Subject: Syringe scissor lift for our science kit range

Hello,

We make build-it-yourself science kits for schools and toy shops. For next season we want a small wooden two-stage scissor lift that a child of eight or over builds and then works by hand with two water-filled syringes. We expect to sell 50,000 kits a year. It is a cheap product, and cost decides most arguments.

It should lift 50 g, such as a toy car, from fully down, by at least 35 mm, on a deck of at least 55 × 55 mm. The deck should stay within 3° of level with the load up to 20 mm off its middle, and stay where it is when the child lets go. The lesson is that a small movement becomes a large one, so over the full travel the deck should rise at least 4 mm for each millimetre the hand plunger moves. The hand should be able to stay 100 mm away from the moving parts.

The finished lift goes back into a classroom tray. Leaving out the hand syringe and its tube, it must fit 135 mm long, 75 mm wide and 80 mm high when lowered. The whole set should weigh no more than 60 g dry, for the post.

It will be used indoors on a table, and water will be spilt on it. Children will also press the plunger as hard as they can, about 50 N, after the lift has reached its end. It has to pass EN 71. A small screwdriver and household scissors are all the tools we can count on.

We have our own works, with sheet cutting, routing and printing, plastics moulding, presswork, wire and bar work, turning and finishing. Regular suppliers cover castings, springs, fasteners, tubing and laboratory disposables.

Please send us a design that we can put into production.

Regards,
Product manager, science kits

# The design

**What the water has to pull**

The load is only 50 g, but a scissor lift is at its worst when it is flat. With two stages, the force on the sliding feet is twice the lifted weight over the tangent of the link angle. I put the platform and half the links at 15 g, so 65 g goes up.

I choose links with 52 mm between end holes and let each stage close to 21 mm. The feet are then 47.6 mm apart and the links lie at 24°. The weight asks for 0.64 N × 2 × 47.6 / 21 = 2.9 N. Friction in pins and slots, at a coefficient of 0.3, adds about 0.5 N, and I allow 1.5 N for the syringe's seal. That makes 4.9 N to start. Closing each stage to 18 mm would raise this to 5.5 N. The lowered deck is at 69 mm, well under the 80 mm allowed, so I have no need to go flatter.

**Pull up or push up**

Pushing the hand plunger to raise the deck is the obvious scheme, and a thumb gives far more pressure than suction can. But the feet must close to raise the deck, so the cylinder would have to stand wholly ahead of the sliding feet. Nozzle 10 mm, syringe 76 mm, feet 48 mm and rail end 4 mm come to 138 mm, against a tray of 135. Shorter, steeper links could squeeze it in.

If the cylinder pulls instead, its plunger lies between the scissor frames and the lift is 133 mm long, from nozzle tip to the rear of the deck. I take that. Drawing the hand plunger raises the deck and pressing it lets the deck down.

The price is that suction is limited. A 3 ml syringe has an 8.9 mm bore, or 62 mm². At 0.8 bar, which I expect it to hold, it pulls 5.0 N, and 5.9 N for a moment at 0.95 bar. Against 4.9 N that is thin.

A 5 ml syringe as the cylinder would pull 9.0 N. With another 5 ml in the hand, though, the deck would rise only 2.6 mm per millimetre of plunger. A larger hand syringe would restore the ratio at more cost and weight, and the 15 mm thumb pad would foul the base unless I raised barrel and shaft. I stay with 3 ml on the lift and 5 ml in the hand. If trials show stalling even with the low stop raised, as the check below asks, the larger pair is the next change to make.

The cylinder moves 15.5 mm in all. The hand plunger moves 15.5 × (8.9/12)² = 8.5 mm, and the deck rises 39.8 mm, a ratio of 4.7.

**One sheet for everything flat**

Base, feet, rails, links, spacers, platform and clevis plates are all 2 mm plywood. A 3 mm sheet would add about 5 g to what is lifted and bring the starting pull to 5.2 N, more than the cylinder can hold. I have them laser-cut. A cutting die would be quicker per sheet, but 1.4 mm slits and 2 mm webs are fine work for a die in plywood. The laser also needs no tool for each piece.

Bare plywood would swell in spilt water and bind, so the pieces are dipped in a clear water-based varnish to EN 71-3, edges too, which costs an operation. I keep the coat to 0.02 mm, as it adds 0.4 g to what is lifted, or 0.02 N. Slots and holes are cut wider by the coat.

The four rails are one piece, 60 × 14 mm, used upright on the base and upside down under the deck. Tabs 10 mm long drop into mortises with 0.2 mm of play once varnished. They are 1.7 mm high in a 2 mm plate, so a screw head bears on the plate and draws the joint tight. The 2 × 6 tapping screws cut into a 1.4 mm slit in the tab, which saves nuts.

**Pivots a child can set**

Twelve M2 × 12 thread-forming screws are the pivot pins, in holes that measure 2.15 mm once varnished. Rivets would need a tool and could not be undone, and plain steel nuts would shake loose. So each pin forms its own thread in the 1.6 mm bore of a moulded HDPE retainer, which grips it. The child turns the screw until the sheets touch and eases it a quarter turn. That leaves about 0.05 mm a layer, or 0.03 mm in the two pivots that span three sheets, whatever the plywood measures. One pin length spans both two and three sheets. The left frame takes three layers of links and the right frame two; plywood spacers fill the layers that a pin or shaft skips.

**The sliding shafts and the hard shove**

At the bottom stop the hand plunger is home, and its own barrel takes the thumb. With about 1 ml of water too much it is not home: the cylinder's thumb pad comes to the end of its free run, and 50 N on the 12 mm bore makes 4.4 bar, which is 27 N on the cylinder. This reaches the middle of the lower shaft, between rails 42 mm apart. A 2 mm shaft sees 27 × 42/4 = 284 N·mm, or about 360 MPa. Wood would snap, while cold-drawn C45, which yields at 500 MPa or more, carries it and bends about 0.25 mm. The shafts are cut and pointed on a header, tumbled and nickel-plated against the water.

Both ends of both shafts stop against a 2 mm web in the rails' slots, so the lowered deck rests on four points. The clevis plates have 0.3 mm left to the end of their slot in the base. With the play in their holes they meet it at about that push, and the base takes anything harder. Raising ends when the cylinder's seal meets its floor.

Moulded HDPE collars with a 1.9 mm bore push onto the plain shaft and locate rails and links. Clips would need grooves, and those would fix the play for good. I leave 0.6 mm between each rail and its outer collar so that a skewed shaft does not pinch.

**Holding a round syringe on a wet board**

A cable tie holds the barrel down, but I don't trust its friction when wet. The flange's rim therefore sits 1.5 mm deep in a closed cross slot and bears on about 9 mm² of wood either way; 27 N makes 3 MPa. Behind it, 4 mm of wood separates that slot from the one in which the clevis plates run.

Drilling the plunger would add an operation to a bought part. Two plates straddle its upright rib instead and hook the thumb pad. They only pull: behind the pad 15.5 mm is free, the whole stroke. With the syringe 11 mm further back, the shaft's collars would leave it only 6 mm. A 1 mm nylon washer, as thick as the rib, lets two collars clamp them square to the shaft.

The tube is phthalate-free soft PVC, 3 mm inside and 6 mm outside, with a wall meant to stay open under suction. It stretches over the 4 mm nozzles without clips. I estimate that it grips to about 8 bar, to be tested. At 170 mm long it leaves about 155 mm free between the nozzles.

**Building and refilling**

The lower shaft is stacked first with collars, clevis plates, washer and syringe. The two frames are pinned and threaded onto both shafts, and the rails go on from the sides. The feet are screwed to the base. Then the scissors drop in, tabs, keels and flange together, with two screws from below and the cable tie. The deck follows with two screws. Syringes and tube are filled and bled, and joined last. The hand plunger is drawn until the deck is about to stir; its syringe then comes off, is pressed empty and goes back on, so that the plunger is home when the deck is down. To refill, pull the tube off; every pivot can be unscrewed.

**Check against the request**

- 50 g from fully down: to be tested. It needs 4.9 N against 5.0 N held. If pivot play lets the deck settle to 67 mm it needs over 5 N, which only the 5.9 N peak covers. A seal that drags much over 2 N would stall it. So the stop webs must move before release, and the end of the clevis plates' slot with them: with each stage closed only to 23 mm, it needs 4.6 N and still lifts 35.8 mm.
- Lift of 35 mm: met, 39.8 mm.
- Deck of 55 × 55 mm: met in outline, 63 × 66 mm. Two screw heads stand 1.7 mm proud, 18 mm from the front edge, so a wide flat load has only the 46 mm behind them. I have still to ask whether you need 55 mm clear; if so, the deck needs countersunk screws and shorter tabs under them, as these heads are too high to sink into a 2 mm sheet.
- Level within 3°: to be tested. I estimate 1.4° when raised.
- Staying put: to be tested. The weight pushes back with up to 2.9 N, and I estimate 3.1 N of drag. There is no valve; if the deck creeps, the tube must get a clamp.
- 4 mm per millimetre of plunger: met, 4.7.
- Hand 100 mm away: met with the tube laid out forward, by its free length; curled round beside the lift, it brings the hand closer.
- Tray of 135 × 75 × 80 mm: met, 133 × 65 × 71 mm over the screw heads.
- 60 g dry: met on an estimate of 50 g, to be weighed.
- 50 N shove: to be tested. Shaft and flange seat hold by calculation; the tube's grip and the plunger's thin ribs are still to be proved.
- Spilt water: to be tested. The tabs have only 0.2 mm to spare. The pivots have 0.05 mm on a 2 mm layer, or 2.5% (1.7% where they span three sheets), and bare plywood swells by more when wet. Varnished, I expect a sheet to take up 50 g/m² in an hour under water. On its own 1,360 g/m² that is 3.7%, which swells it by about 1.1%, or 0.02 mm. The pieces have still to be tried wet, with scuffed edges too.
- EN 71: to be tested. The point to watch is fingers under the deck. If the clevis plates also pushed, a 50 N press near the top would bring it down with about 17 N, so they only pull, and the deck comes down by its weight. This depends on the measured water: with too much in, the thumb pad reaches the end of its free run early and pushes after all. A child can easily overfill it, so this hazard stays open until the parts themselves limit the water or the push. A trial must show that an empty deck still sinks by its weight.
- Tools: met. The scissors trim the cable tie.
- Built by a child of eight: not shown. Children of that age have to try it, above all threading frames and rails onto the shafts.
- Low cost at 50,000 a year: not costed. Laser time, varnishing and bought parts have to be priced before release.

design.py (build123d, millimetres) builds the pieces and their assembly, and ends with product, the parts list, where each made piece names the folder of its shop programs. Its other words: bodies: what moves as one, the first standing still; joins: how the copies of a body hold; joints: a tree, each at 0 in the pose drawn; holds_by: the pair that keeps a setting, or hand, or load; flexible: thin and springy; stops: copies that meet at the end of a range; loops: pins that close a linkage; couples: gears, screws, belts and cables; cables: drawn only; order: each copy with the way it comes from, and how far; show: about six seconds of the product at work; tube: a soft hose that may be pinched shut; in_place: wound, tied or threaded where it sits; carries: the load of its use; yearly: how many are made in a year; spec: the ratings, loads, sizes and flows of such a product; drives: what moves each axis; tools: tool points with their payload.

FILE: design.py
"""A two-stage plywood scissor lift, worked by two water-filled syringes."""

from math import acos, asin, cos, degrees, pi, radians, sin, sqrt, tan

from build123d import *


# Plywood and its joints
T = 2  # sheet thickness
COAT = 0.02  # of varnish on every face and edge; the plywood is drawn as cut, before it
PLAY = 0.2 + 4 * COAT  # of a tab in its mortise
SIDE_PLAY = 0.05  # between faces that turn on each other; each pivot's screw sets it, whatever the sheet measures
TAB = 10  # length of every tab
TAB_H = 1.7  # short of the sheet, so that a screw's head bears on the plate and draws the tab in
SLIT_W, SLIT_L = 1.4, 7.2  # pilot slit in a tab for a 2 mm tapping screw
PIVOT_HOLE = 2.15 + 2 * COAT

# Base and feet
BASE_W, BASE_L, BASE_R = 52, 110, 2
FOOT_H = 9
FOOT_Y = 49.5  # the rear foot is tabbed and screwed like the front one
FOOT_TAB_X = 10.5
SEAT_Y = -4.7  # the back of the slave's flange
SEAT_L, SEAT_W = 10.5, 1.6 + 2 * COAT  # closed cross slot, which holds the whole rim of that flange both ways
SEAT_BRIDGE = 4  # of wood between the seat and the clevis plates' slot
GUIDE_W = 6  # slot for the clevis plates
SPARE_SLOT_L, SPARE_SLOT_Y = 13, -21.5  # seat for the flange of a shorter syringe
TIE_HOLE_W, TIE_HOLE_L, TIE_Y = 3, 3.5, -31

# Rails: two on the base, two under the platform
RAIL_L, RAIL_H = 60, 14
RAIL_X, RAIL_Y = 21, 25  # a rail's middle
RAIL_TAB_Y = 15  # tabs, each way from the middle
RAIL_NOSE = 4  # front end to the fixed pivot
SLOT_L, SLOT_W, SLOT_END = 28, 2.4 + 2 * COAT, 2
STOP_WEB = 2  # across each slot: lowered, both ends of both shafts lie against these webs

# Scissors and platform
LINK_PITCH, LINK_W = 52, 8
LINK_ANGLE = 34  # from the horizontal, as it stands
LOW_RISE = 21
SPACER_D = 6  # fills each layer that a fixed pivot or a shaft skips
DECK_W, DECK_L, DECK_R = 63, 66, 3

# Shafts, and the orange sleeves: a retainer is the self-locking nut of a pin, a collar is pushed along a shaft
SHAFT_D, SHAFT_L = 2, 65
SHAFT_PLAY = 0.6  # between a rail and the collar outside it, so that a skewed shaft doesn't pinch
LEAD_IN = 0.3
RETAINER = dict(d=5.6, length=3.5, bore=1.6)  # the bore is the pilot in which the pin forms its thread
COLLAR = dict(d=5.2, length=3, bore=1.9)  # the bore grips the smooth shaft
SLEEVE_TAPER, SLEEVE_R = 0.4, 0.5

# Pan head screws with a cross recess: the pins of the pivots, M2 x 12 to DIN 7500 C, and the tapping screws 2 x 6 in the tabs
PIN = dict(d=2, length=12, point=0.3, tip=1.5, head_d=4, head_h=1.6)
PIN_PITCH = 0.4
SCREW = dict(d=2, length=6, point=1.6, tip=0.4, head_d=3.8, head_h=1.66)
CROWN = 0.7
RECESS_L, RECESS_W, RECESS_DEPTH = 2, 0.5, 1

# Syringes. Length: zero mark to the back of the flange. Reach: seal's front lip to the back of the thumb pad.
SLAVE = dict(ml=3, tick=0.1, bore=8.9, outside=11, length=60, flange_w=22, flange_h=14, flange_end=5.5, reach=76, pad=10.5, grips=0, notch=0)
HAND = dict(ml=5, tick=0.2, bore=12, outside=14, length=57, flange_w=24, flange_h=17, flange_end=7, reach=67, pad=15, grips=4, notch=2)
FLANGE_T, FLANGE_R = 1.5, 1.2
GRIP_W, GRIP_H, GRIP_PITCH = 0.4, 0.25, 0.9  # finger ribs on each wing of the flange
CONE = 20  # slope of the barrel's floor and of the seal's face
LUER_D, LUER_L, LUER_TAPER, LUER_BORE = 4, 8, 0.06, 2  # Luer slip nozzle, ISO 80369-7
TICK_W, TICK_DEPTH, TICK_ARC = 0.3, 0.1, 30
LONG_TICK_ARC, LONG_TICK_EVERY = 55, 5
SEAL_L, LIP_W, LIP_H = 6, 1.4, 0.6
LIP_SQUEEZE = 0.25  # on a siliconised bore
SEAL_WALL, SEAL_NECK = 0.9, 1.5  # rubber round the plunger's button and round its neck
BUTTON_AT, BUTTON_T = 1, 2
RIB_T, PAD_T, PAD_R, STEM_PLAY = 1, 1.2, 0.4, 0.6
WAIST_L, WAIST = 10, 0.7  # the ribs narrow to this share before the thumb pad
NOTCH_AT, NOTCH_L = 15, 5  # V notch in the ribs, behind the seal
SLAVE_FILL = 11  # seal to the zero mark, as it stands

# Clevis plates, which hook the slave's thumb pad to the lower shaft
CLEVIS_FRONT, CLEVIS_TOP = 27, 7  # from the shaft
CLEVIS_REAR = 4
KEEL_REAR, KEEL_DEPTH = 1, 4  # the part that runs in the base's slot
CLEVIS_PLAY = 0.4  # round the thumb pad and the rib
CLEVIS_FREE = 15.5  # behind the thumb pad, the whole stroke, so that the plates pull the shaft and don't push it
HEEL_GAP = 0.8  # over the base
KEEL_GAP = 0.3 + 2 * COAT  # lowered, to the slot's end, which takes a hard push off the shaft
WASHER_D, WASHER_BORE = 5, 2.2  # between the plates and as thick as the rib, so that two collars clamp them flat and square to the shaft

# Cable tie 2.5 x 100
TIE_W, TIE_T = 2.5, 1
TIE_BITE = 0.1  # drawn so far into the barrel, which it grips
TIE_HEAD = (5, 4.7, 3.6)  # under the base

# Tube and the hand syringe on the table
TUBE_OD, TUBE_ID = 6, 3  # a wall that stays open under full suction
TUBE_GRIP, TUBE_FLARE = 7.5, 3  # on a nozzle, and from its tip until the tube is back to size
TUBE_BITE = 0.04  # its ends are drawn stretched over the nozzles, and so far into them
WATER_D = 1.5
TUBE_LEAD = 17  # how far each nozzle steers the tube
TUBE_POLES = [(-8, -146, 8), (-48, -145, 3), (-69, -109, -2.5)]  # control points of its loop, which sags onto the table
HAND_X, HAND_Y, HAND_HEADING, HAND_ROLL = -101, -67, 18.5, 5

# Worked out
MORTISE_L, MORTISE_W = TAB + PLAY, T + PLAY
BASE_TOP = FOOT_H + T
PIVOT_Y = RAIL_Y - RAIL_L / 2 + RAIL_NOSE
PIVOT_Z = BASE_TOP + RAIL_H / 2
SPAN = LINK_PITCH * cos(radians(LINK_ANGLE))
RISE = LINK_PITCH * sin(radians(LINK_ANGLE))
SHAFT_Y = PIVOT_Y + SPAN
CROSS_Y = PIVOT_Y + SPAN / 2
TOP_Z = PIVOT_Z + 2 * RISE
DECK_Z = TOP_Z + RAIL_H / 2
LAYER = T + SIDE_PLAY
SLAVE_Z = BASE_TOP + SLAVE["outside"] / 2
SLAVE_ZERO_Y = SEAT_Y - SLAVE["length"]
PAD_Y = SLAVE_ZERO_Y + SLAVE_FILL + SLAVE["reach"] - PAD_T / 2
TIE_X = SLAVE["outside"] / 2 + TIE_HOLE_W / 2
LOW_SPAN = sqrt(LINK_PITCH**2 - LOW_RISE**2)
LOWERING = LOW_SPAN - SPAN
GUIDE_FRONT = SEAT_Y + SEAT_BRIDGE
GUIDE_REAR = PIVOT_Y + LOW_SPAN - KEEL_REAR + KEEL_GAP
AREA_RATIO = (SLAVE["bore"] / HAND["bore"]) ** 2
HAND_FILL = LOWERING * AREA_RATIO  # the hand seal is not pushed home: it stands off its floor by the water that lowers the platform
CENTRED_ON_FLOOR = (Align.CENTER, Align.CENTER, Align.MIN)


def make_base():
    with BuildPart() as base:
        with BuildSketch():
            RectangleRounded(BASE_W, BASE_L, BASE_R)
            with GridLocations(2 * FOOT_TAB_X, 2 * FOOT_Y, 2, 2):  # mortises for the feet
                Rectangle(MORTISE_L, MORTISE_W, mode=Mode.SUBTRACT)
            with Locations((0, RAIL_Y)), GridLocations(2 * RAIL_X, 2 * RAIL_TAB_Y, 2, 2):  # mortises for the rails
                Rectangle(MORTISE_W, MORTISE_L, mode=Mode.SUBTRACT)
            with Locations((0, GUIDE_FRONT)):
                Rectangle(GUIDE_W, GUIDE_REAR - GUIDE_FRONT, align=(Align.CENTER, Align.MIN), mode=Mode.SUBTRACT)
            with Locations((0, SEAT_Y)):
                Rectangle(SEAT_L, SEAT_W, align=(Align.CENTER, Align.MAX), mode=Mode.SUBTRACT)
            with Locations((0, SPARE_SLOT_Y)):
                Rectangle(SPARE_SLOT_L, T, mode=Mode.SUBTRACT)
            with Locations((-TIE_X, TIE_Y), (TIE_X, TIE_Y)):
                Rectangle(TIE_HOLE_W, TIE_HOLE_L, mode=Mode.SUBTRACT)
        extrude(amount=T)
    return base.part


def make_foot():
    with BuildPart() as foot:
        with BuildSketch():
            Rectangle(BASE_W, FOOT_H, align=(Align.CENTER, Align.MIN))
            with Locations((-FOOT_TAB_X, FOOT_H + TAB_H), (FOOT_TAB_X, FOOT_H + TAB_H)):
                Rectangle(TAB, TAB_H, align=(Align.CENTER, Align.MAX))
                Rectangle(SLIT_W, SLIT_L, align=(Align.CENTER, Align.MAX), mode=Mode.SUBTRACT)
        extrude(amount=T / 2, both=True)
    return foot.part


def make_rail():
    tab_end = -RAIL_H / 2 - TAB_H
    pivot, slot_rear = RAIL_NOSE - RAIL_L / 2, RAIL_L / 2 - SLOT_END
    stop = pivot + LOW_SPAN + SHAFT_D / 2
    with BuildPart() as rail:
        with BuildSketch():
            Rectangle(RAIL_L, RAIL_H)
            with Locations((-RAIL_TAB_Y, tab_end), (RAIL_TAB_Y, tab_end)):
                Rectangle(TAB, TAB_H, align=(Align.CENTER, Align.MIN))
            with Locations((-RAIL_TAB_Y, tab_end)):
                Rectangle(SLIT_W, SLIT_L, align=(Align.CENTER, Align.MIN), mode=Mode.SUBTRACT)
            with Locations((pivot, 0)):
                Circle(PIVOT_HOLE / 2, mode=Mode.SUBTRACT)
            for front, rear in ((slot_rear - SLOT_L, stop), (stop + STOP_WEB, slot_rear)):
                with Locations(((front + rear) / 2, 0)):
                    SlotOverall(rear - front, SLOT_W, mode=Mode.SUBTRACT)
        extrude(amount=T / 2, both=True)
    return rail.part


def make_link():
    with BuildPart() as link:
        with BuildSketch():
            SlotCenterToCenter(LINK_PITCH, LINK_W)
            with GridLocations(LINK_PITCH / 2, 0, 3, 1):
                Circle(PIVOT_HOLE / 2, mode=Mode.SUBTRACT)
        extrude(amount=T / 2, both=True)
    return link.part


def make_spacer():
    with BuildPart() as spacer:
        with BuildSketch():
            Circle(SPACER_D / 2)
            Circle(PIVOT_HOLE / 2, mode=Mode.SUBTRACT)
        extrude(amount=T / 2, both=True)
    return spacer.part


def make_platform():
    with BuildPart() as platform:
        with BuildSketch():
            RectangleRounded(DECK_W, DECK_L, DECK_R)
            with GridLocations(2 * RAIL_X, 2 * RAIL_TAB_Y, 2, 2):
                Rectangle(MORTISE_W, MORTISE_L, mode=Mode.SUBTRACT)
        extrude(amount=T)
    return platform.part


def make_clevis_plate():
    """The origin is the shaft's hole."""
    pad, axis = PAD_Y - SHAFT_Y, SLAVE_Z - PIVOT_Z
    heel, keel = BASE_TOP + HEEL_GAP - PIVOT_Z, BASE_TOP - KEEL_DEPTH - PIVOT_Z
    with BuildPart() as plate:
        with BuildSketch():
            Polygon((-CLEVIS_FRONT, keel), (-KEEL_REAR, keel), (-KEEL_REAR, heel), (CLEVIS_REAR, heel),
                    (CLEVIS_REAR, CLEVIS_TOP), (-CLEVIS_FRONT, CLEVIS_TOP), align=None)
            Circle(PIVOT_HOLE / 2, mode=Mode.SUBTRACT)
            with Locations((pad, axis)):
                Rectangle(PAD_T + CLEVIS_PLAY, SLAVE["pad"] + CLEVIS_PLAY, mode=Mode.SUBTRACT)  # for the thumb pad
                Rectangle(PAD_T / 2 + CLEVIS_FREE, SLAVE["pad"] + CLEVIS_PLAY, align=(Align.MIN, Align.CENTER), mode=Mode.SUBTRACT)  # for its free run
                Rectangle(CLEVIS_FRONT, RIB_T + CLEVIS_PLAY, align=(Align.MAX, Align.CENTER), mode=Mode.SUBTRACT)  # for the stem's rib
        extrude(amount=T / 2, both=True)
    return plate.part


def make_washer():
    with BuildPart() as washer:
        Cylinder(WASHER_D / 2, RIB_T)
        Hole(WASHER_BORE / 2)
    return washer.part


def make_shaft():
    with BuildPart() as shaft:
        Cylinder(SHAFT_D / 2, SHAFT_L)
        chamfer(shaft.edges().filter_by(GeomType.CIRCLE), LEAD_IN)
    return shaft.part


def sleeve(size):
    """The origin is on the wide face, which bears on the wood."""
    with BuildPart() as body:
        Cone(size["d"] / 2, (size["d"] - SLEEVE_TAPER) / 2, size["length"], align=CENTRED_ON_FLOOR)
        fillet(body.edges().group_by(Axis.Z)[-1], SLEEVE_R)
        Hole(size["bore"] / 2)
        chamfer(body.faces().filter_by(GeomType.CYLINDER)[0].edges().filter_by(GeomType.CIRCLE), LEAD_IN)
    return body.part


def make_retainer():
    return sleeve(RETAINER)


def make_collar():
    return sleeve(COLLAR)


def pan_screw(size):
    shank, length, top = size["d"] / 2, size["length"], size["head_h"]
    rim = (size["head_d"] / 2, top - CROWN)
    with BuildPart() as screw:
        with BuildSketch(Plane.XZ):
            with BuildLine():
                Polyline((0, top), (0, -length), (size["tip"] / 2, -length), (shank, size["point"] - length), (shank, 0), (rim[0], 0), rim)
                TangentArc((0, top), rim, tangent=(1, 0))
            make_face()
        revolve(axis=Axis.Z)
        with BuildSketch(Plane.XY.offset(top)):  # cross recess
            Rectangle(RECESS_L, RECESS_W)
            Rectangle(RECESS_W, RECESS_L)
        extrude(amount=-RECESS_DEPTH, mode=Mode.SUBTRACT)
    return screw.part


def make_pin():
    return pan_screw(PIN)


def make_screw():
    return pan_screw(SCREW)


def nozzle_root(size):
    """From a barrel's zero mark to where its nozzle begins."""
    return (size["outside"] - size["bore"]) / 2 + (size["outside"] - LUER_D) / 2 * tan(radians(CONE))


def barrel(size):
    """The origin is on the zero mark, the open end toward +z, the scale toward +y."""
    bore, outside, length = size["bore"] / 2, size["outside"] / 2, size["length"]
    root, floor = nozzle_root(size), (bore - LUER_BORE / 2) * tan(radians(CONE))
    corner = (size["flange_w"] / 2, size["flange_end"] / 2)
    belly = size["flange_h"] / 2
    tangent = Vector(*corner).normalized().rotate(Axis.Z, degrees(acos(belly / Vector(*corner).length))) * belly
    tick_pitch = 1000 * size["tick"] / (pi * bore**2)
    ticks = range(round(size["ml"] / size["tick"]) + 1)
    with BuildPart() as body:
        with BuildSketch(Plane.XY.offset(length)) as flange:
            with BuildLine():
                Polyline((tangent.X, -tangent.Y), (corner[0], -corner[1]), corner, (tangent.X, tangent.Y))
                ThreePointArc((tangent.X, tangent.Y), (0, belly), (-tangent.X, tangent.Y))
                Polyline((-tangent.X, tangent.Y), (-corner[0], corner[1]), (-corner[0], -corner[1]), (-tangent.X, -tangent.Y))
                ThreePointArc((-tangent.X, -tangent.Y), (0, -belly), (tangent.X, -tangent.Y))
            make_face()
            ends = flange.vertices().group_by(Axis.X)
            fillet(ends[0] + ends[-1], FLANGE_R)
            Circle(bore, mode=Mode.SUBTRACT)
        extrude(amount=-FLANGE_T)
        if size["grips"]:
            with BuildSketch(Plane.XY.offset(length - FLANGE_T)):
                with GridLocations(outside + corner[0], 0, 2, 1), GridLocations(GRIP_PITCH, 0, size["grips"], 1):
                    Rectangle(GRIP_W, size["flange_end"] - FLANGE_R)
            extrude(amount=-GRIP_H)
        with BuildSketch(Plane.XZ):
            Polygon((LUER_BORE / 2, -root - LUER_L), (LUER_D / 2, -root - LUER_L), ((LUER_D + LUER_TAPER * LUER_L) / 2, -root),
                    (outside, bore - outside), (outside, length - FLANGE_T), (bore, length - FLANGE_T), (bore, 0), (LUER_BORE / 2, -floor), align=None)
        revolve(axis=Axis.Z)
        for arc, marks in ((TICK_ARC, [n for n in ticks if n % LONG_TICK_EVERY]), (LONG_TICK_ARC, ticks[::LONG_TICK_EVERY])):
            with BuildSketch(Plane.YZ.rotated((0, 0, TICK_ARC / 2))):
                with Locations(*[(outside, n * tick_pitch) for n in marks]):
                    Rectangle(2 * TICK_DEPTH, TICK_W)
            revolve(axis=-Axis.Z, revolution_arc=arc, mode=Mode.SUBTRACT)
    return body.part


def button(size):
    """Half section of the plunger's head, over which the seal snaps."""
    head, neck = size["bore"] / 2 - SEAL_WALL, size["bore"] / 2 - SEAL_NECK
    return [(0, BUTTON_AT), (head, BUTTON_AT), (head, BUTTON_AT + BUTTON_T), (neck, BUTTON_AT + BUTTON_T), (neck, SEAL_L)]


def seal(size):
    """Rubber piston with two lips, drawn free: the bore squeezes them. The origin is level with the rim of its face."""
    bore = size["bore"] / 2
    core = bore + LIP_SQUEEZE - LIP_H
    with BuildPart() as piston:
        with BuildSketch(Plane.XZ):
            with BuildLine():
                Polyline((core, SEAL_L), *button(size)[::-1], (0, -bore * tan(radians(CONE))), (core, (core - bore) * tan(radians(CONE))), (core, 0))
                ThreePointArc((core, 0), (core + LIP_H, LIP_W / 2), (core, LIP_W))
                Line((core, LIP_W), (core, SEAL_L - LIP_W))
                ThreePointArc((core, SEAL_L - LIP_W), (core + LIP_H, SEAL_L - LIP_W / 2), (core, SEAL_L))
            make_face()
        revolve(axis=Axis.Z)
    return piston.part


def plunger(size):
    """Cross-ribbed stem with button and thumb pad, about the seal's origin."""
    stem, pad = (size["bore"] - STEM_PLAY) / 2, size["reach"] - PAD_T
    rib = stem - STEM_PLAY / 3
    notch = [(rib, NOTCH_AT - NOTCH_L / 2), (rib - size["notch"], NOTCH_AT), (rib, NOTCH_AT + NOTCH_L / 2)] if size["notch"] else []
    edge = [(rib, SEAL_L + RIB_T), *notch, (rib, pad - WAIST_L), (WAIST * stem, pad - WAIST_L / 2), (WAIST * stem, pad)]
    with BuildPart() as rod:
        with BuildSketch(Plane.XZ):
            Polygon(*button(size), (stem, SEAL_L), (stem, SEAL_L + RIB_T), (0, SEAL_L + RIB_T), align=None)
        revolve(axis=Axis.Z)
        for plane in (Plane.XZ, Plane.YZ):
            with BuildSketch(plane):
                Polygon(*edge, *[(-r, z) for r, z in edge[::-1]], align=None)
            extrude(amount=RIB_T / 2, both=True)
        with Locations((0, 0, pad)):
            Cylinder(size["pad"] / 2, PAD_T, align=CENTRED_ON_FLOOR)
        fillet(rod.edges().group_by(Axis.Z)[-1], PAD_R)
    return rod.part


def make_slave_barrel():
    return barrel(SLAVE)


def make_slave_seal():
    return seal(SLAVE)


def make_slave_plunger():
    return plunger(SLAVE)


def make_hand_barrel():
    return barrel(HAND)


def make_hand_seal():
    return seal(HAND)


def make_hand_plunger():
    return plunger(HAND)


def make_cable_tie():
    """Drawn tight round the slave's barrel and the base, its tail cut flush. The origin is on the barrel's axis."""
    r = SLAVE["outside"] / 2
    with BuildPart() as tie:
        with BuildSketch(Plane.XZ) as strap:
            Circle(r + TIE_T)
            Rectangle(2 * (r + TIE_T), r + T + TIE_T, align=(Align.CENTER, Align.MAX))
            fillet(strap.vertices().group_by(Axis.Y)[0], TIE_T)
            Circle(r - TIE_BITE, mode=Mode.SUBTRACT)
            Rectangle(2 * r, r + T, align=(Align.CENTER, Align.MAX), mode=Mode.SUBTRACT)
        extrude(amount=TIE_W / 2, both=True)
        with Locations((r + TIE_T / 2, 0, -r - T)):
            Box(*TIE_HEAD, align=(Align.CENTER, Align.CENTER, Align.MAX))
        fillet(tie.edges().group_by(Axis.Z)[0], TIE_T / 2)
    return tie.part


# Where the syringes lie: the hand syringe rests on its flange and on the front of its barrel.
SLAVE_AT = Plane((0, SLAVE_ZERO_Y, SLAVE_Z), x_dir=(-1, 0, 0), z_dir=(0, 1, 0))
HAND_TILT = degrees(asin((HAND["flange_h"] - HAND["outside"]) / 2 / (HAND["length"] - FLANGE_T)))
HAND_AT = Plane(Pos(HAND_X, HAND_Y, HAND["outside"] / 2) * Rot(Z=HAND_HEADING) * Rot(X=HAND_TILT)
                * Plane((0, 0, 0), x_dir=(-1, 0, 0), z_dir=(0, 1, 0)).location * Rot(Z=HAND_ROLL))
SLAVE_TIP = SLAVE_AT.offset(-nozzle_root(SLAVE) - LUER_L)
HAND_TIP = HAND_AT.offset(-nozzle_root(HAND) - LUER_L)


def tube_loop():
    """The centre line of the tube's free length, from the slave to the hand syringe."""
    start, end = SLAVE_TIP.offset(-TUBE_FLARE), HAND_TIP.offset(-TUBE_FLARE)
    with BuildLine() as loop:
        Bezier(start.origin, start.offset(-TUBE_LEAD).origin, *TUBE_POLES, end.offset(-TUBE_LEAD).origin, end.origin)
    return loop.edge()


def make_tube():
    """As it lies, both ends stretched over the nozzles."""
    loop = tube_loop()
    nozzle = [(LUER_D / 2, 0), ((LUER_D + LUER_TAPER * TUBE_GRIP) / 2, TUBE_GRIP)]
    inside = [(TUBE_ID / 2, -TUBE_FLARE), *[(r - TUBE_BITE, z) for r, z in nozzle]]
    outside = [(TUBE_OD / 2, -TUBE_FLARE), *[(sqrt(r**2 + (TUBE_OD**2 - TUBE_ID**2) / 4), z) for r, z in nozzle]]
    with BuildPart() as tube:
        with BuildSketch(Plane(loop @ 0, z_dir=loop % 0)):
            Circle(TUBE_OD / 2)
            Circle(TUBE_ID / 2, mode=Mode.SUBTRACT)
        sweep(path=loop)
        for tip in (SLAVE_TIP, HAND_TIP):
            with BuildSketch(Plane(tip.origin, x_dir=tip.x_dir, z_dir=-tip.y_dir)):
                Polygon(*outside, *inside[::-1], align=None)
            revolve(axis=Axis(tip.origin, tip.z_dir))
    return tube.part


def upright(x, y, z, angle=0):
    """A plywood piece on edge, along the base, rising toward the rear by the angle."""
    return Pos(x, y, z) * Rot(X=angle) * Plane.YZ.location


def across(x, y, z, way):
    """A round piece whose +z points left (-1) or right (1)."""
    return Pos(x, y, z) * Rot(Y=90 * way)


def layer(side, n):
    """The middle of the nth sheet inside the left (-1) or right (1) rail, which is layer 0."""
    return side * (RAIL_X - n * LAYER)


# Links: side, layer, stage, and whether it rises (1) or falls (-1) toward the rear. The right frame stands plumb; the left one's upper stage is one sheet further out.
LINKS = {
    "left lower pivot link": (-1, 2, 0, 1), "left lower sliding link": (-1, 3, 0, -1),
    "left upper sliding link": (-1, 2, 1, 1), "left upper pivot link": (-1, 1, 1, -1),
    "right lower pivot link": (1, 1, 0, 1), "right lower sliding link": (1, 2, 0, -1),
    "right upper sliding link": (1, 1, 1, 1), "right upper pivot link": (1, 2, 1, -1),
}
# Pivots of one frame: y, z, and the two members that the pin joins
PIVOTS = {
    "lower pivot": (PIVOT_Y, PIVOT_Z, "base", "lower pivot link"),
    "lower crossing": (CROSS_Y, PIVOT_Z + RISE / 2, "lower pivot link", "lower sliding link"),
    "front knee": (PIVOT_Y, PIVOT_Z + RISE, "upper sliding link", "lower sliding link"),
    "rear knee": (SHAFT_Y, PIVOT_Z + RISE, "lower pivot link", "upper pivot link"),
    "upper crossing": (CROSS_Y, TOP_Z - RISE / 2, "upper pivot link", "upper sliding link"),
    "upper pivot": (PIVOT_Y, TOP_Z, "platform", "upper pivot link"),
}
# Pins: side, y, z, then the layer and body under the head, and the layer and body at the retainer
PINS = {}
for hand, side in (("left", -1), ("right", 1)):
    for pivot, (y, z, *members) in PIVOTS.items():
        stack = [(LINKS[f"{hand} {m}"][1], f"{hand} {m}") if m.endswith("link") else (0, m) for m in members]
        PINS[f"{hand} {pivot}"] = (side, y, z, *sorted(stack))
# Sliding links: side, layer, and the shaft that carries them
SHAFTS = {"lower shaft": PIVOT_Z, "upper shaft": TOP_Z}
SLIDERS = {name: (s, n, list(SHAFTS)[stage]) for name, (s, n, stage, way) in LINKS.items() if "sliding" in name}
# Spacers: side, layer, y, z, and the pin or shaft that carries them
SPACERS = [(s, n, y, z, name) for name, (s, y, z, outer, inner) in PINS.items() for n in range(outer[0] + 1, inner[0])]
SPACERS += [(s, k, SHAFT_Y, SHAFTS[shaft], shaft) for s, n, shaft in SLIDERS.values() for k in range(n - 1, 0, -1)]
# Collars by shaft, side and what they hold: the x of the wide face, and the way the tip points
COLLARS = {
    **{(shaft, s, "rail"): (s * (RAIL_X + T / 2 + SHAFT_PLAY), s) for s, n, shaft in SLIDERS.values()},
    **{(shaft, s, "link"): (layer(s, n) - s * (T / 2 + SIDE_PLAY), -s) for s, n, shaft in SLIDERS.values()},
    **{("lower shaft", s, "clevis"): (s * (RIB_T / 2 + T), s) for s in (-1, 1)},
}

if __name__ == "__main__":
    foot, rail, link, spacer, clevis_plate = make_foot(), make_rail(), make_link(), make_spacer(), make_clevis_plate()
    pin, shaft, retainer, collar, screw = make_pin(), make_shaft(), make_retainer(), make_collar(), make_screw()
    assembly = Compound(children=[
        Pos(0, 0, FOOT_H) * make_base(),  # Base-1
        *[Pos(0, y, 0) * Rot(X=90) * foot for y in (-FOOT_Y, FOOT_Y)],  # Foot
        *[upright(x, RAIL_Y, PIVOT_Z) * rail for x in (-RAIL_X, RAIL_X)],  # Rail
        *[upright(x, RAIL_Y, TOP_Z) * Rot(X=180) * rail for x in (-RAIL_X, RAIL_X)],  # Rail
        Pos(0, RAIL_Y, DECK_Z) * make_platform(),  # Platform-1
        *[Pos(x, y, BASE_TOP) * screw for y in (-FOOT_Y, FOOT_Y) for x in (-FOOT_TAB_X, FOOT_TAB_X)],  # Screw
        *[Pos(x, RAIL_Y - RAIL_TAB_Y, FOOT_H) * Rot(X=180) * screw for x in (-RAIL_X, RAIL_X)],  # Screw
        *[Pos(x, RAIL_Y - RAIL_TAB_Y, DECK_Z + T) * screw for x in (-RAIL_X, RAIL_X)],  # Screw
        *[upright(layer(s, n), CROSS_Y, PIVOT_Z + (stage + 0.5) * RISE, way * LINK_ANGLE) * link for s, n, stage, way in LINKS.values()],  # Link
        *[upright(layer(s, n), y, z) * spacer for s, n, y, z, carrier in SPACERS],  # Spacer
        *[across(layer(s, outer[0]) + s * T / 2, y, z, s) * pin for s, y, z, outer, inner in PINS.values()],  # Pin
        *[across(layer(s, inner[0]) - s * (T / 2 + SIDE_PLAY), y, z, -s) * retainer for s, y, z, outer, inner in PINS.values()],  # Retainer
        *[across(0, SHAFT_Y, z, 1) * shaft for z in SHAFTS.values()],  # Shaft
        *[across(x, SHAFT_Y, SHAFTS[on], way) * collar for (on, s, holds), (x, way) in COLLARS.items()],  # Collar
        across(0, SHAFT_Y, PIVOT_Z, 1) * make_washer(),  # Washer-1
        *[upright(s * (RIB_T + T) / 2, SHAFT_Y, PIVOT_Z) * clevis_plate for s in (-1, 1)],  # Clevis plate
        SLAVE_AT.location * make_slave_barrel(),  # Slave barrel-1
        SLAVE_AT.offset(SLAVE_FILL).location * make_slave_seal(),  # Slave seal-1
        SLAVE_AT.offset(SLAVE_FILL).location * make_slave_plunger(),  # Slave plunger-1
        Pos(0, TIE_Y, SLAVE_Z) * make_cable_tie(),  # Cable tie-1
        HAND_AT.location * make_hand_barrel(),  # Hand barrel-1
        HAND_AT.offset(HAND_FILL).location * make_hand_seal(),  # Hand seal-1
        HAND_AT.offset(HAND_FILL).location * make_hand_plunger(),  # Hand plunger-1
        Pos(0, 0, 0) * make_tube(),  # Tube-1
    ])

X_AXIS, FORWARD = [1, 0, 0], [0, -1, 0]
PIN_NO = {name: n for n, name in enumerate(PINS, 1)}
COLLAR_NO = {key: n for n, key in enumerate(COLLARS, 1)}
SHAFT_NO = {name: n for n, name in enumerate(SHAFTS, 1)}
SLAVE_SYRINGE = "disposable syringe 3 ml, Luer slip, 8.9 mm bore, siliconised, used as hydraulic cylinder"
HAND_SYRINGE = "disposable syringe 5 ml, Luer slip, 12 mm bore, siliconised"
SLAVE_AREA = pi * SLAVE["bore"] ** 2 / 4
SUCTION, MOST_SUCTION = 0.08, 0.095  # MPa: drawing the hand plunger raises the platform, pressing it lets the platform sink

# The slave gives 5.0 N lasting and 5.9 N peak. It needs 4.9 N to start from the low stop (5.2 N where the pivots' play lets
# the platform settle to 67), 4.1 N with the links at 30 degrees, and 2.8 N at the top.
PAYLOAD_KG, LIFTED_KG = 0.05, 0.015
FRICTION, SEAL_DRAG = 0.3, 1.5  # steel on plywood; N
RUBBING = 2.8  # of pins and slots, over friction x weight
START_PULL = 9.81 * (PAYLOAD_KG + LIFTED_KG) * (2 * LOW_SPAN / LOW_RISE + RUBBING * FRICTION) + SEAL_DRAG


def pivot_at(name):
    s, y, z, outer, inner = PINS[name]
    return [layer(s, (outer[0] + inner[0]) / 2), y, z]


def hinge(name, on, moves):
    return {"name": name, "type": "hinge", "on": on, "moves": moves, "at": pivot_at(name), "axis": X_AXIS}


def pin_loop(name):
    return {"between": [body for n, body in PINS[name][3:]], "at": pivot_at(name), "axis": X_AXIS}


def shaft_loop(link_name, shaft_body, z):
    return {"between": [link_name, shaft_body], "at": [layer(*LINKS[link_name][:2]), SHAFT_Y, z], "axis": X_AXIS}


def spacers_on(carrier, side=None):
    """From the inside out."""
    return [f"Spacer-{n}" for n, (s, *place, on) in enumerate(SPACERS, 1) if on == carrier and side in (s, None)]


def collars_on(shaft):
    return [f"Collar-{n}" for key, n in COLLAR_NO.items() if key[0] == shaft]


def sideways(copies, s, travel=SHAFT_L):
    """One after the other, from the left (-1) or the right (1)."""
    return [{"put": [copy], "from": [s, 0, 0], "travel": travel} for copy in copies]


def collaring(shaft, s, holds):
    return sideways([f"Collar-{COLLAR_NO[shaft, s, holds]}"], s)


def pinning(name):
    """The pin goes in from outside. It is screwed into its retainer until the sheets touch, and eased a quarter turn."""
    s, n = PINS[name][0], PIN_NO[name]
    return sideways([f"Pin-{n}"], s, 15) + sideways([f"Retainer-{n}"], -s, 15)


def railing(rail, pivot, shaft):
    """The rail takes its pin and spacer, and then goes over the shaft's end, the pin into the link's eye. The retainer comes from the front, or from below where the slave's flange is in the way."""
    s, y, z, outer, inner = PINS[pivot]
    n, stick_out = PIN_NO[pivot], PIN["length"] - (inner[0] + 1) * LAYER
    return [{"group": f"{pivot} rail", "steps": [{"put": [rail]}, *sideways([f"Pin-{n}"], s, 15), *sideways(spacers_on(pivot), -s, 15)]},
            *sideways([*spacers_on(shaft, s), f"@{pivot} rail"], s, 25),
            {"put": [f"Retainer-{n}"], "path": [[-s * (stick_out + LEAD_IN), 0, 0], [0, 0, -15] if shaft == "lower shaft" else [0, -15, 0]]},
            *collaring(shaft, s, "rail")]


def scissor_frame(hand, s):
    """Four links laid on each other from the inside out, and pinned."""
    links = sorted(((LINKS[name][1], n) for n, name in enumerate(LINKS, 1) if name.startswith(hand)), reverse=True)
    steps = [{"put": [f"Link-{n}"], "from": [s, 0, 0], "travel": 10} for _, n in links]
    return {"group": f"{hand} frame", "steps": steps + [step for p in ("lower crossing", "front knee", "rear knee", "upper crossing") for step in pinning(f"{hand} {p}")]}


bodies = {
    "base": spacers_on("left lower pivot"),  # the tube and the hand barrel lie loose on the table, and are counted with the base
    "lower shaft": ["Shaft-1", *collars_on("lower shaft"), *spacers_on("lower shaft"), "Clevis plate-1", "Clevis plate-2", "Washer-1", "Slave plunger-1", "Slave seal-1"],  # the platform's weight keeps the plates' hook against the thumb pad
    **{name: [f"Link-{n}"] for n, name in enumerate(LINKS, 1)},
    "platform": ["Platform-1", "Rail-3", "Rail-4", "Screw-7", "Screw-8", *spacers_on("right upper pivot")],
    "upper shaft": ["Shaft-2", *collars_on("upper shaft"), *spacers_on("upper shaft")],
    "hand plunger": ["Hand plunger-1", "Hand seal-1"],
}
for name, n in PIN_NO.items():  # a pin turns freely in both its holes; it is counted with the piece under its head
    bodies[PINS[name][3][1]] += [f"Pin-{n}", f"Retainer-{n}"]

product = {
    "name": "Hydraulic scissor lifting platform, plywood toy kit",
    "yearly": 50000,
    "pieces": {
        "Base": {"folder": "base", "material": "plywood", "finish": "maple"},  # all plywood is dipped in clear varnish, edges too
        "Foot": {"folder": "foot", "material": "plywood", "finish": "maple"},
        "Rail": {"folder": "rail", "material": "plywood", "finish": "maple"},
        "Link": {"folder": "link", "material": "plywood", "finish": "maple"},
        "Spacer": {"folder": "spacer", "material": "plywood", "finish": "maple"},
        "Platform": {"folder": "platform", "material": "plywood", "finish": "maple"},
        "Clevis plate": {"folder": "clevis_plate", "material": "plywood", "finish": "maple"},
        "Shaft": {"folder": "shaft", "material": "steel C45", "finish": "nickel"},  # used as cold-drawn
        "Retainer": {"folder": "retainer", "material": "HDPE", "finish": "#ff8214 plastic"},
        "Collar": {"folder": "collar", "material": "HDPE", "finish": "#ff8214 plastic"},
        "Pin": {"bought": "thread-forming screw M2 x 12, DIN 7500 C, pan head, cross recess", "material": "steel", "finish": "nickel", "grams": 0.35,
                "threads": [{"male": True, "d": PIN["d"], "pitch": -PIN_PITCH, "from": [0, 0, 0], "to": [0, 0, -PIN["length"]]}]},
        "Washer": {"bought": "plastic washer M2, 2.2 x 5 x 1, nylon", "material": "pa66", "finish": "natural white nylon", "grams": 0.02},
        "Screw": {"bought": "TAPPING 2x6"},
        "Slave barrel": {"bought": SLAVE_SYRINGE, "material": "PP", "finish": "clear", "grams": 2.3},
        "Slave plunger": {"bought": SLAVE_SYRINGE, "material": "PP", "finish": "white plastic", "grams": 1.1},
        "Slave seal": {"bought": SLAVE_SYRINGE, "material": "rubber", "finish": "black rubber", "grams": 0.3},
        "Hand barrel": {"bought": HAND_SYRINGE, "material": "PP", "finish": "clear", "grams": 2.6},
        "Hand plunger": {"bought": HAND_SYRINGE, "material": "PP", "finish": "white plastic", "grams": 1.7},
        "Hand seal": {"bought": HAND_SYRINGE, "material": "rubber", "finish": "black rubber", "grams": 0.5},
        # Stretched over a nozzle, this PVC grips it with about 8 bar, against 4.4 bar of water at the most
        "Tube": {"bought": "soft PVC tube 3 x 6, 75 Shore A, phthalate-free, 170 long", "material": "soft PVC", "finish": "clear", "grams": 4.4, "tube": TUBE_OD},
        "Cable tie": {"bought": "cable tie 2.5 x 100, nylon, 80 N", "material": "pa66", "finish": "natural white nylon", "grams": 0.3, "flexible": True},
    },
    "bodies": bodies,
    "joins": [
        *[[copy, f"Shaft-{n}", "press"] for shaft, n in SHAFT_NO.items() for copy in collars_on(shaft)],
        ["Cable tie-1", "Slave barrel-1", "tie"], ["Cable tie-1", "Base-1", "tie"],  # a strap that its ratchet keeps tight
        ["Tube-1", "Slave barrel-1", "press"], ["Tube-1", "Hand barrel-1", "press"],
    ],
    "joints": [
        {"name": "lift", "type": "slide", "on": "base", "moves": "lower shaft", "at": [0, SHAFT_Y, PIVOT_Z], "axis": FORWARD, "range": [-LOWERING, SLAVE_FILL],
         "holds_by": ["Slave seal-1", "Slave barrel-1"]},
        *[joint for hand in ("left", "right") for joint in (
            hinge(f"{hand} lower pivot", "base", f"{hand} lower pivot link"),
            hinge(f"{hand} lower crossing", f"{hand} lower pivot link", f"{hand} lower sliding link"),
            hinge(f"{hand} rear knee", f"{hand} lower pivot link", f"{hand} upper pivot link"),
            hinge(f"{hand} upper crossing", f"{hand} upper pivot link", f"{hand} upper sliding link"))],
        hinge("left upper pivot", "left upper pivot link", "platform"),
        {"name": "upper slide", "type": "slide", "on": "platform", "moves": "upper shaft", "at": [0, SHAFT_Y, TOP_Z], "axis": FORWARD},
        {"name": "hand plunger", "type": "slide", "on": "base", "moves": "hand plunger", "at": HAND_AT.origin, "axis": HAND_AT.z_dir},
    ],
    "loops": [
        *[loop for hand in ("left", "right") for loop in (
            shaft_loop(f"{hand} lower sliding link", "lower shaft", PIVOT_Z),
            pin_loop(f"{hand} front knee"),
            shaft_loop(f"{hand} upper sliding link", "upper shaft", TOP_Z))],
        pin_loop("right upper pivot"),
    ],
    "couples": [{"follows": "hand plunger", "drive": "lift", "ratio": AREA_RATIO, "cable": True}],
    "cables": [{"d": WATER_D, "finish": "clear", "through": [
        ["lower shaft", SLAVE_AT.offset(SLAVE_FILL - LIP_W).origin, -SLAVE_AT.z_dir],
        ["base", SLAVE_AT.offset(-nozzle_root(SLAVE)).origin, -SLAVE_AT.z_dir],
        *[["base", tube_loop() @ t, tube_loop() % t] for t in (n / 12 for n in range(13))],
        ["base", HAND_AT.offset(-nozzle_root(HAND)).origin, HAND_AT.z_dir],
        ["hand plunger", HAND_AT.offset(HAND_FILL - LIP_W).origin, HAND_AT.z_dir]]}],
    "stops": [
        *[{"joint": "lift", "at": -LOWERING, "between": ["Shaft-1", rail]} for rail in ("Rail-1", "Rail-2")],
        {"joint": "lift", "at": SLAVE_FILL, "between": ["Slave seal-1", "Slave barrel-1"]},
    ],
    # Let go, the drag of both seals and the pivots holds it with about 3.1 N; platform and payload push back with 2.9 N at the most.
    "drives": [{"joint": "lift", "by": ["Slave barrel-1", "Slave plunger-1"], "speed": 15,
                "rated": round(SUCTION * SLAVE_AREA, 1), "peak": round(MOST_SUCTION * SLAVE_AREA, 1)}],
    "tools": [{"on": "Platform-1", "at": [0, RAIL_Y, DECK_Z + T], "payload_kg": PAYLOAD_KG}],
    "carries": [{"on": ["Platform-1"], "newtons": 0.5}],
    "spec": {
        "grams": 50,
        "work": [{"drive": "hand plunger", "by": "hand", "out": "lift", "travel": LOWERING + SLAVE_FILL, "newtons": round(START_PULL, 1)}],
        "flows": [{"of": "water", "bar": 4.4, "in": HAND_AT.origin, "out": SLAVE_AT.origin, "bore": WATER_D}],  # a thumb's 50 N with too much water in, the thumb pad at the end of its free run
    },
    "order": [
        {"group": "slave cylinder", "steps": [  # stacked on the shaft, and clamped by the second collar
            {"put": ["Shaft-1"]},
            *collaring("lower shaft", -1, "clevis"),
            *sideways(["Clevis plate-1", "Washer-1"], 1),
            {"put": ["Slave barrel-1", "Slave plunger-1", "Slave seal-1"], "from": X_AXIS, "travel": 15},
            *sideways(["Clevis plate-2"], 1),
            *collaring("lower shaft", 1, "clevis"),
            *collaring("lower shaft", -1, "link"), *collaring("lower shaft", 1, "link")]},
        # The collars inside the links are pushed to their depth from the shafts' ends; they slide either way, to set the play at the last.
        {"group": "upper shaft", "steps": [{"put": ["Shaft-2"]}, *collaring("upper shaft", -1, "link"), *collaring("upper shaft", 1, "link")]},
        scissor_frame("left", -1),
        scissor_frame("right", 1),
        {"group": "scissors", "steps": [
            {"put": ["@left frame"]},
            *sideways(["@slave cylinder", "@upper shaft", "@right frame"], 1),
            *railing("Rail-1", "left lower pivot", "lower shaft"), *railing("Rail-2", "right lower pivot", "lower shaft"),
            *railing("Rail-3", "left upper pivot", "upper shaft"), *railing("Rail-4", "right upper pivot", "upper shaft")]},
        {"group": "lift", "steps": [
            {"put": ["Base-1"]},
            {"put": ["Foot-1", "Foot-2"], "from": [0, 0, -1], "travel": 10},
            {"put": ["Screw-1", "Screw-2", "Screw-3", "Screw-4"], "from": [0, 0, 1], "travel": 10},
            {"put": ["@scissors"], "from": [0, 0, 1], "travel": 15},  # tabs, keels and flange drop into the base together
            {"put": ["Screw-5", "Screw-6"], "from": [0, 0, -1], "travel": 10},
            {"put": ["Cable tie-1"], "in_place": "tied"}]},
        {"put": ["@lift"]},
        {"put": ["Platform-1"], "from": [0, 0, 1], "travel": 10},
        {"put": ["Screw-7", "Screw-8"], "from": [0, 0, 1], "travel": 10},
        {"put": ["Tube-1"], "from": FORWARD, "travel": 15},
        {"put": ["Hand barrel-1", "Hand plunger-1", "Hand seal-1"], "from": HAND_AT.z_dir, "travel": 15},  # syringes and tube are filled with water and bled before this step
    ],
    "show": [
        {"move": {"lift": -LOWERING}, "seconds": 1.2},
        {"move": {"lift": SLAVE_FILL}, "seconds": 2},
        {"move": {"lift": -LOWERING}, "seconds": 1.8},
        {"move": {"lift": 0}, "seconds": 1},
    ],
}
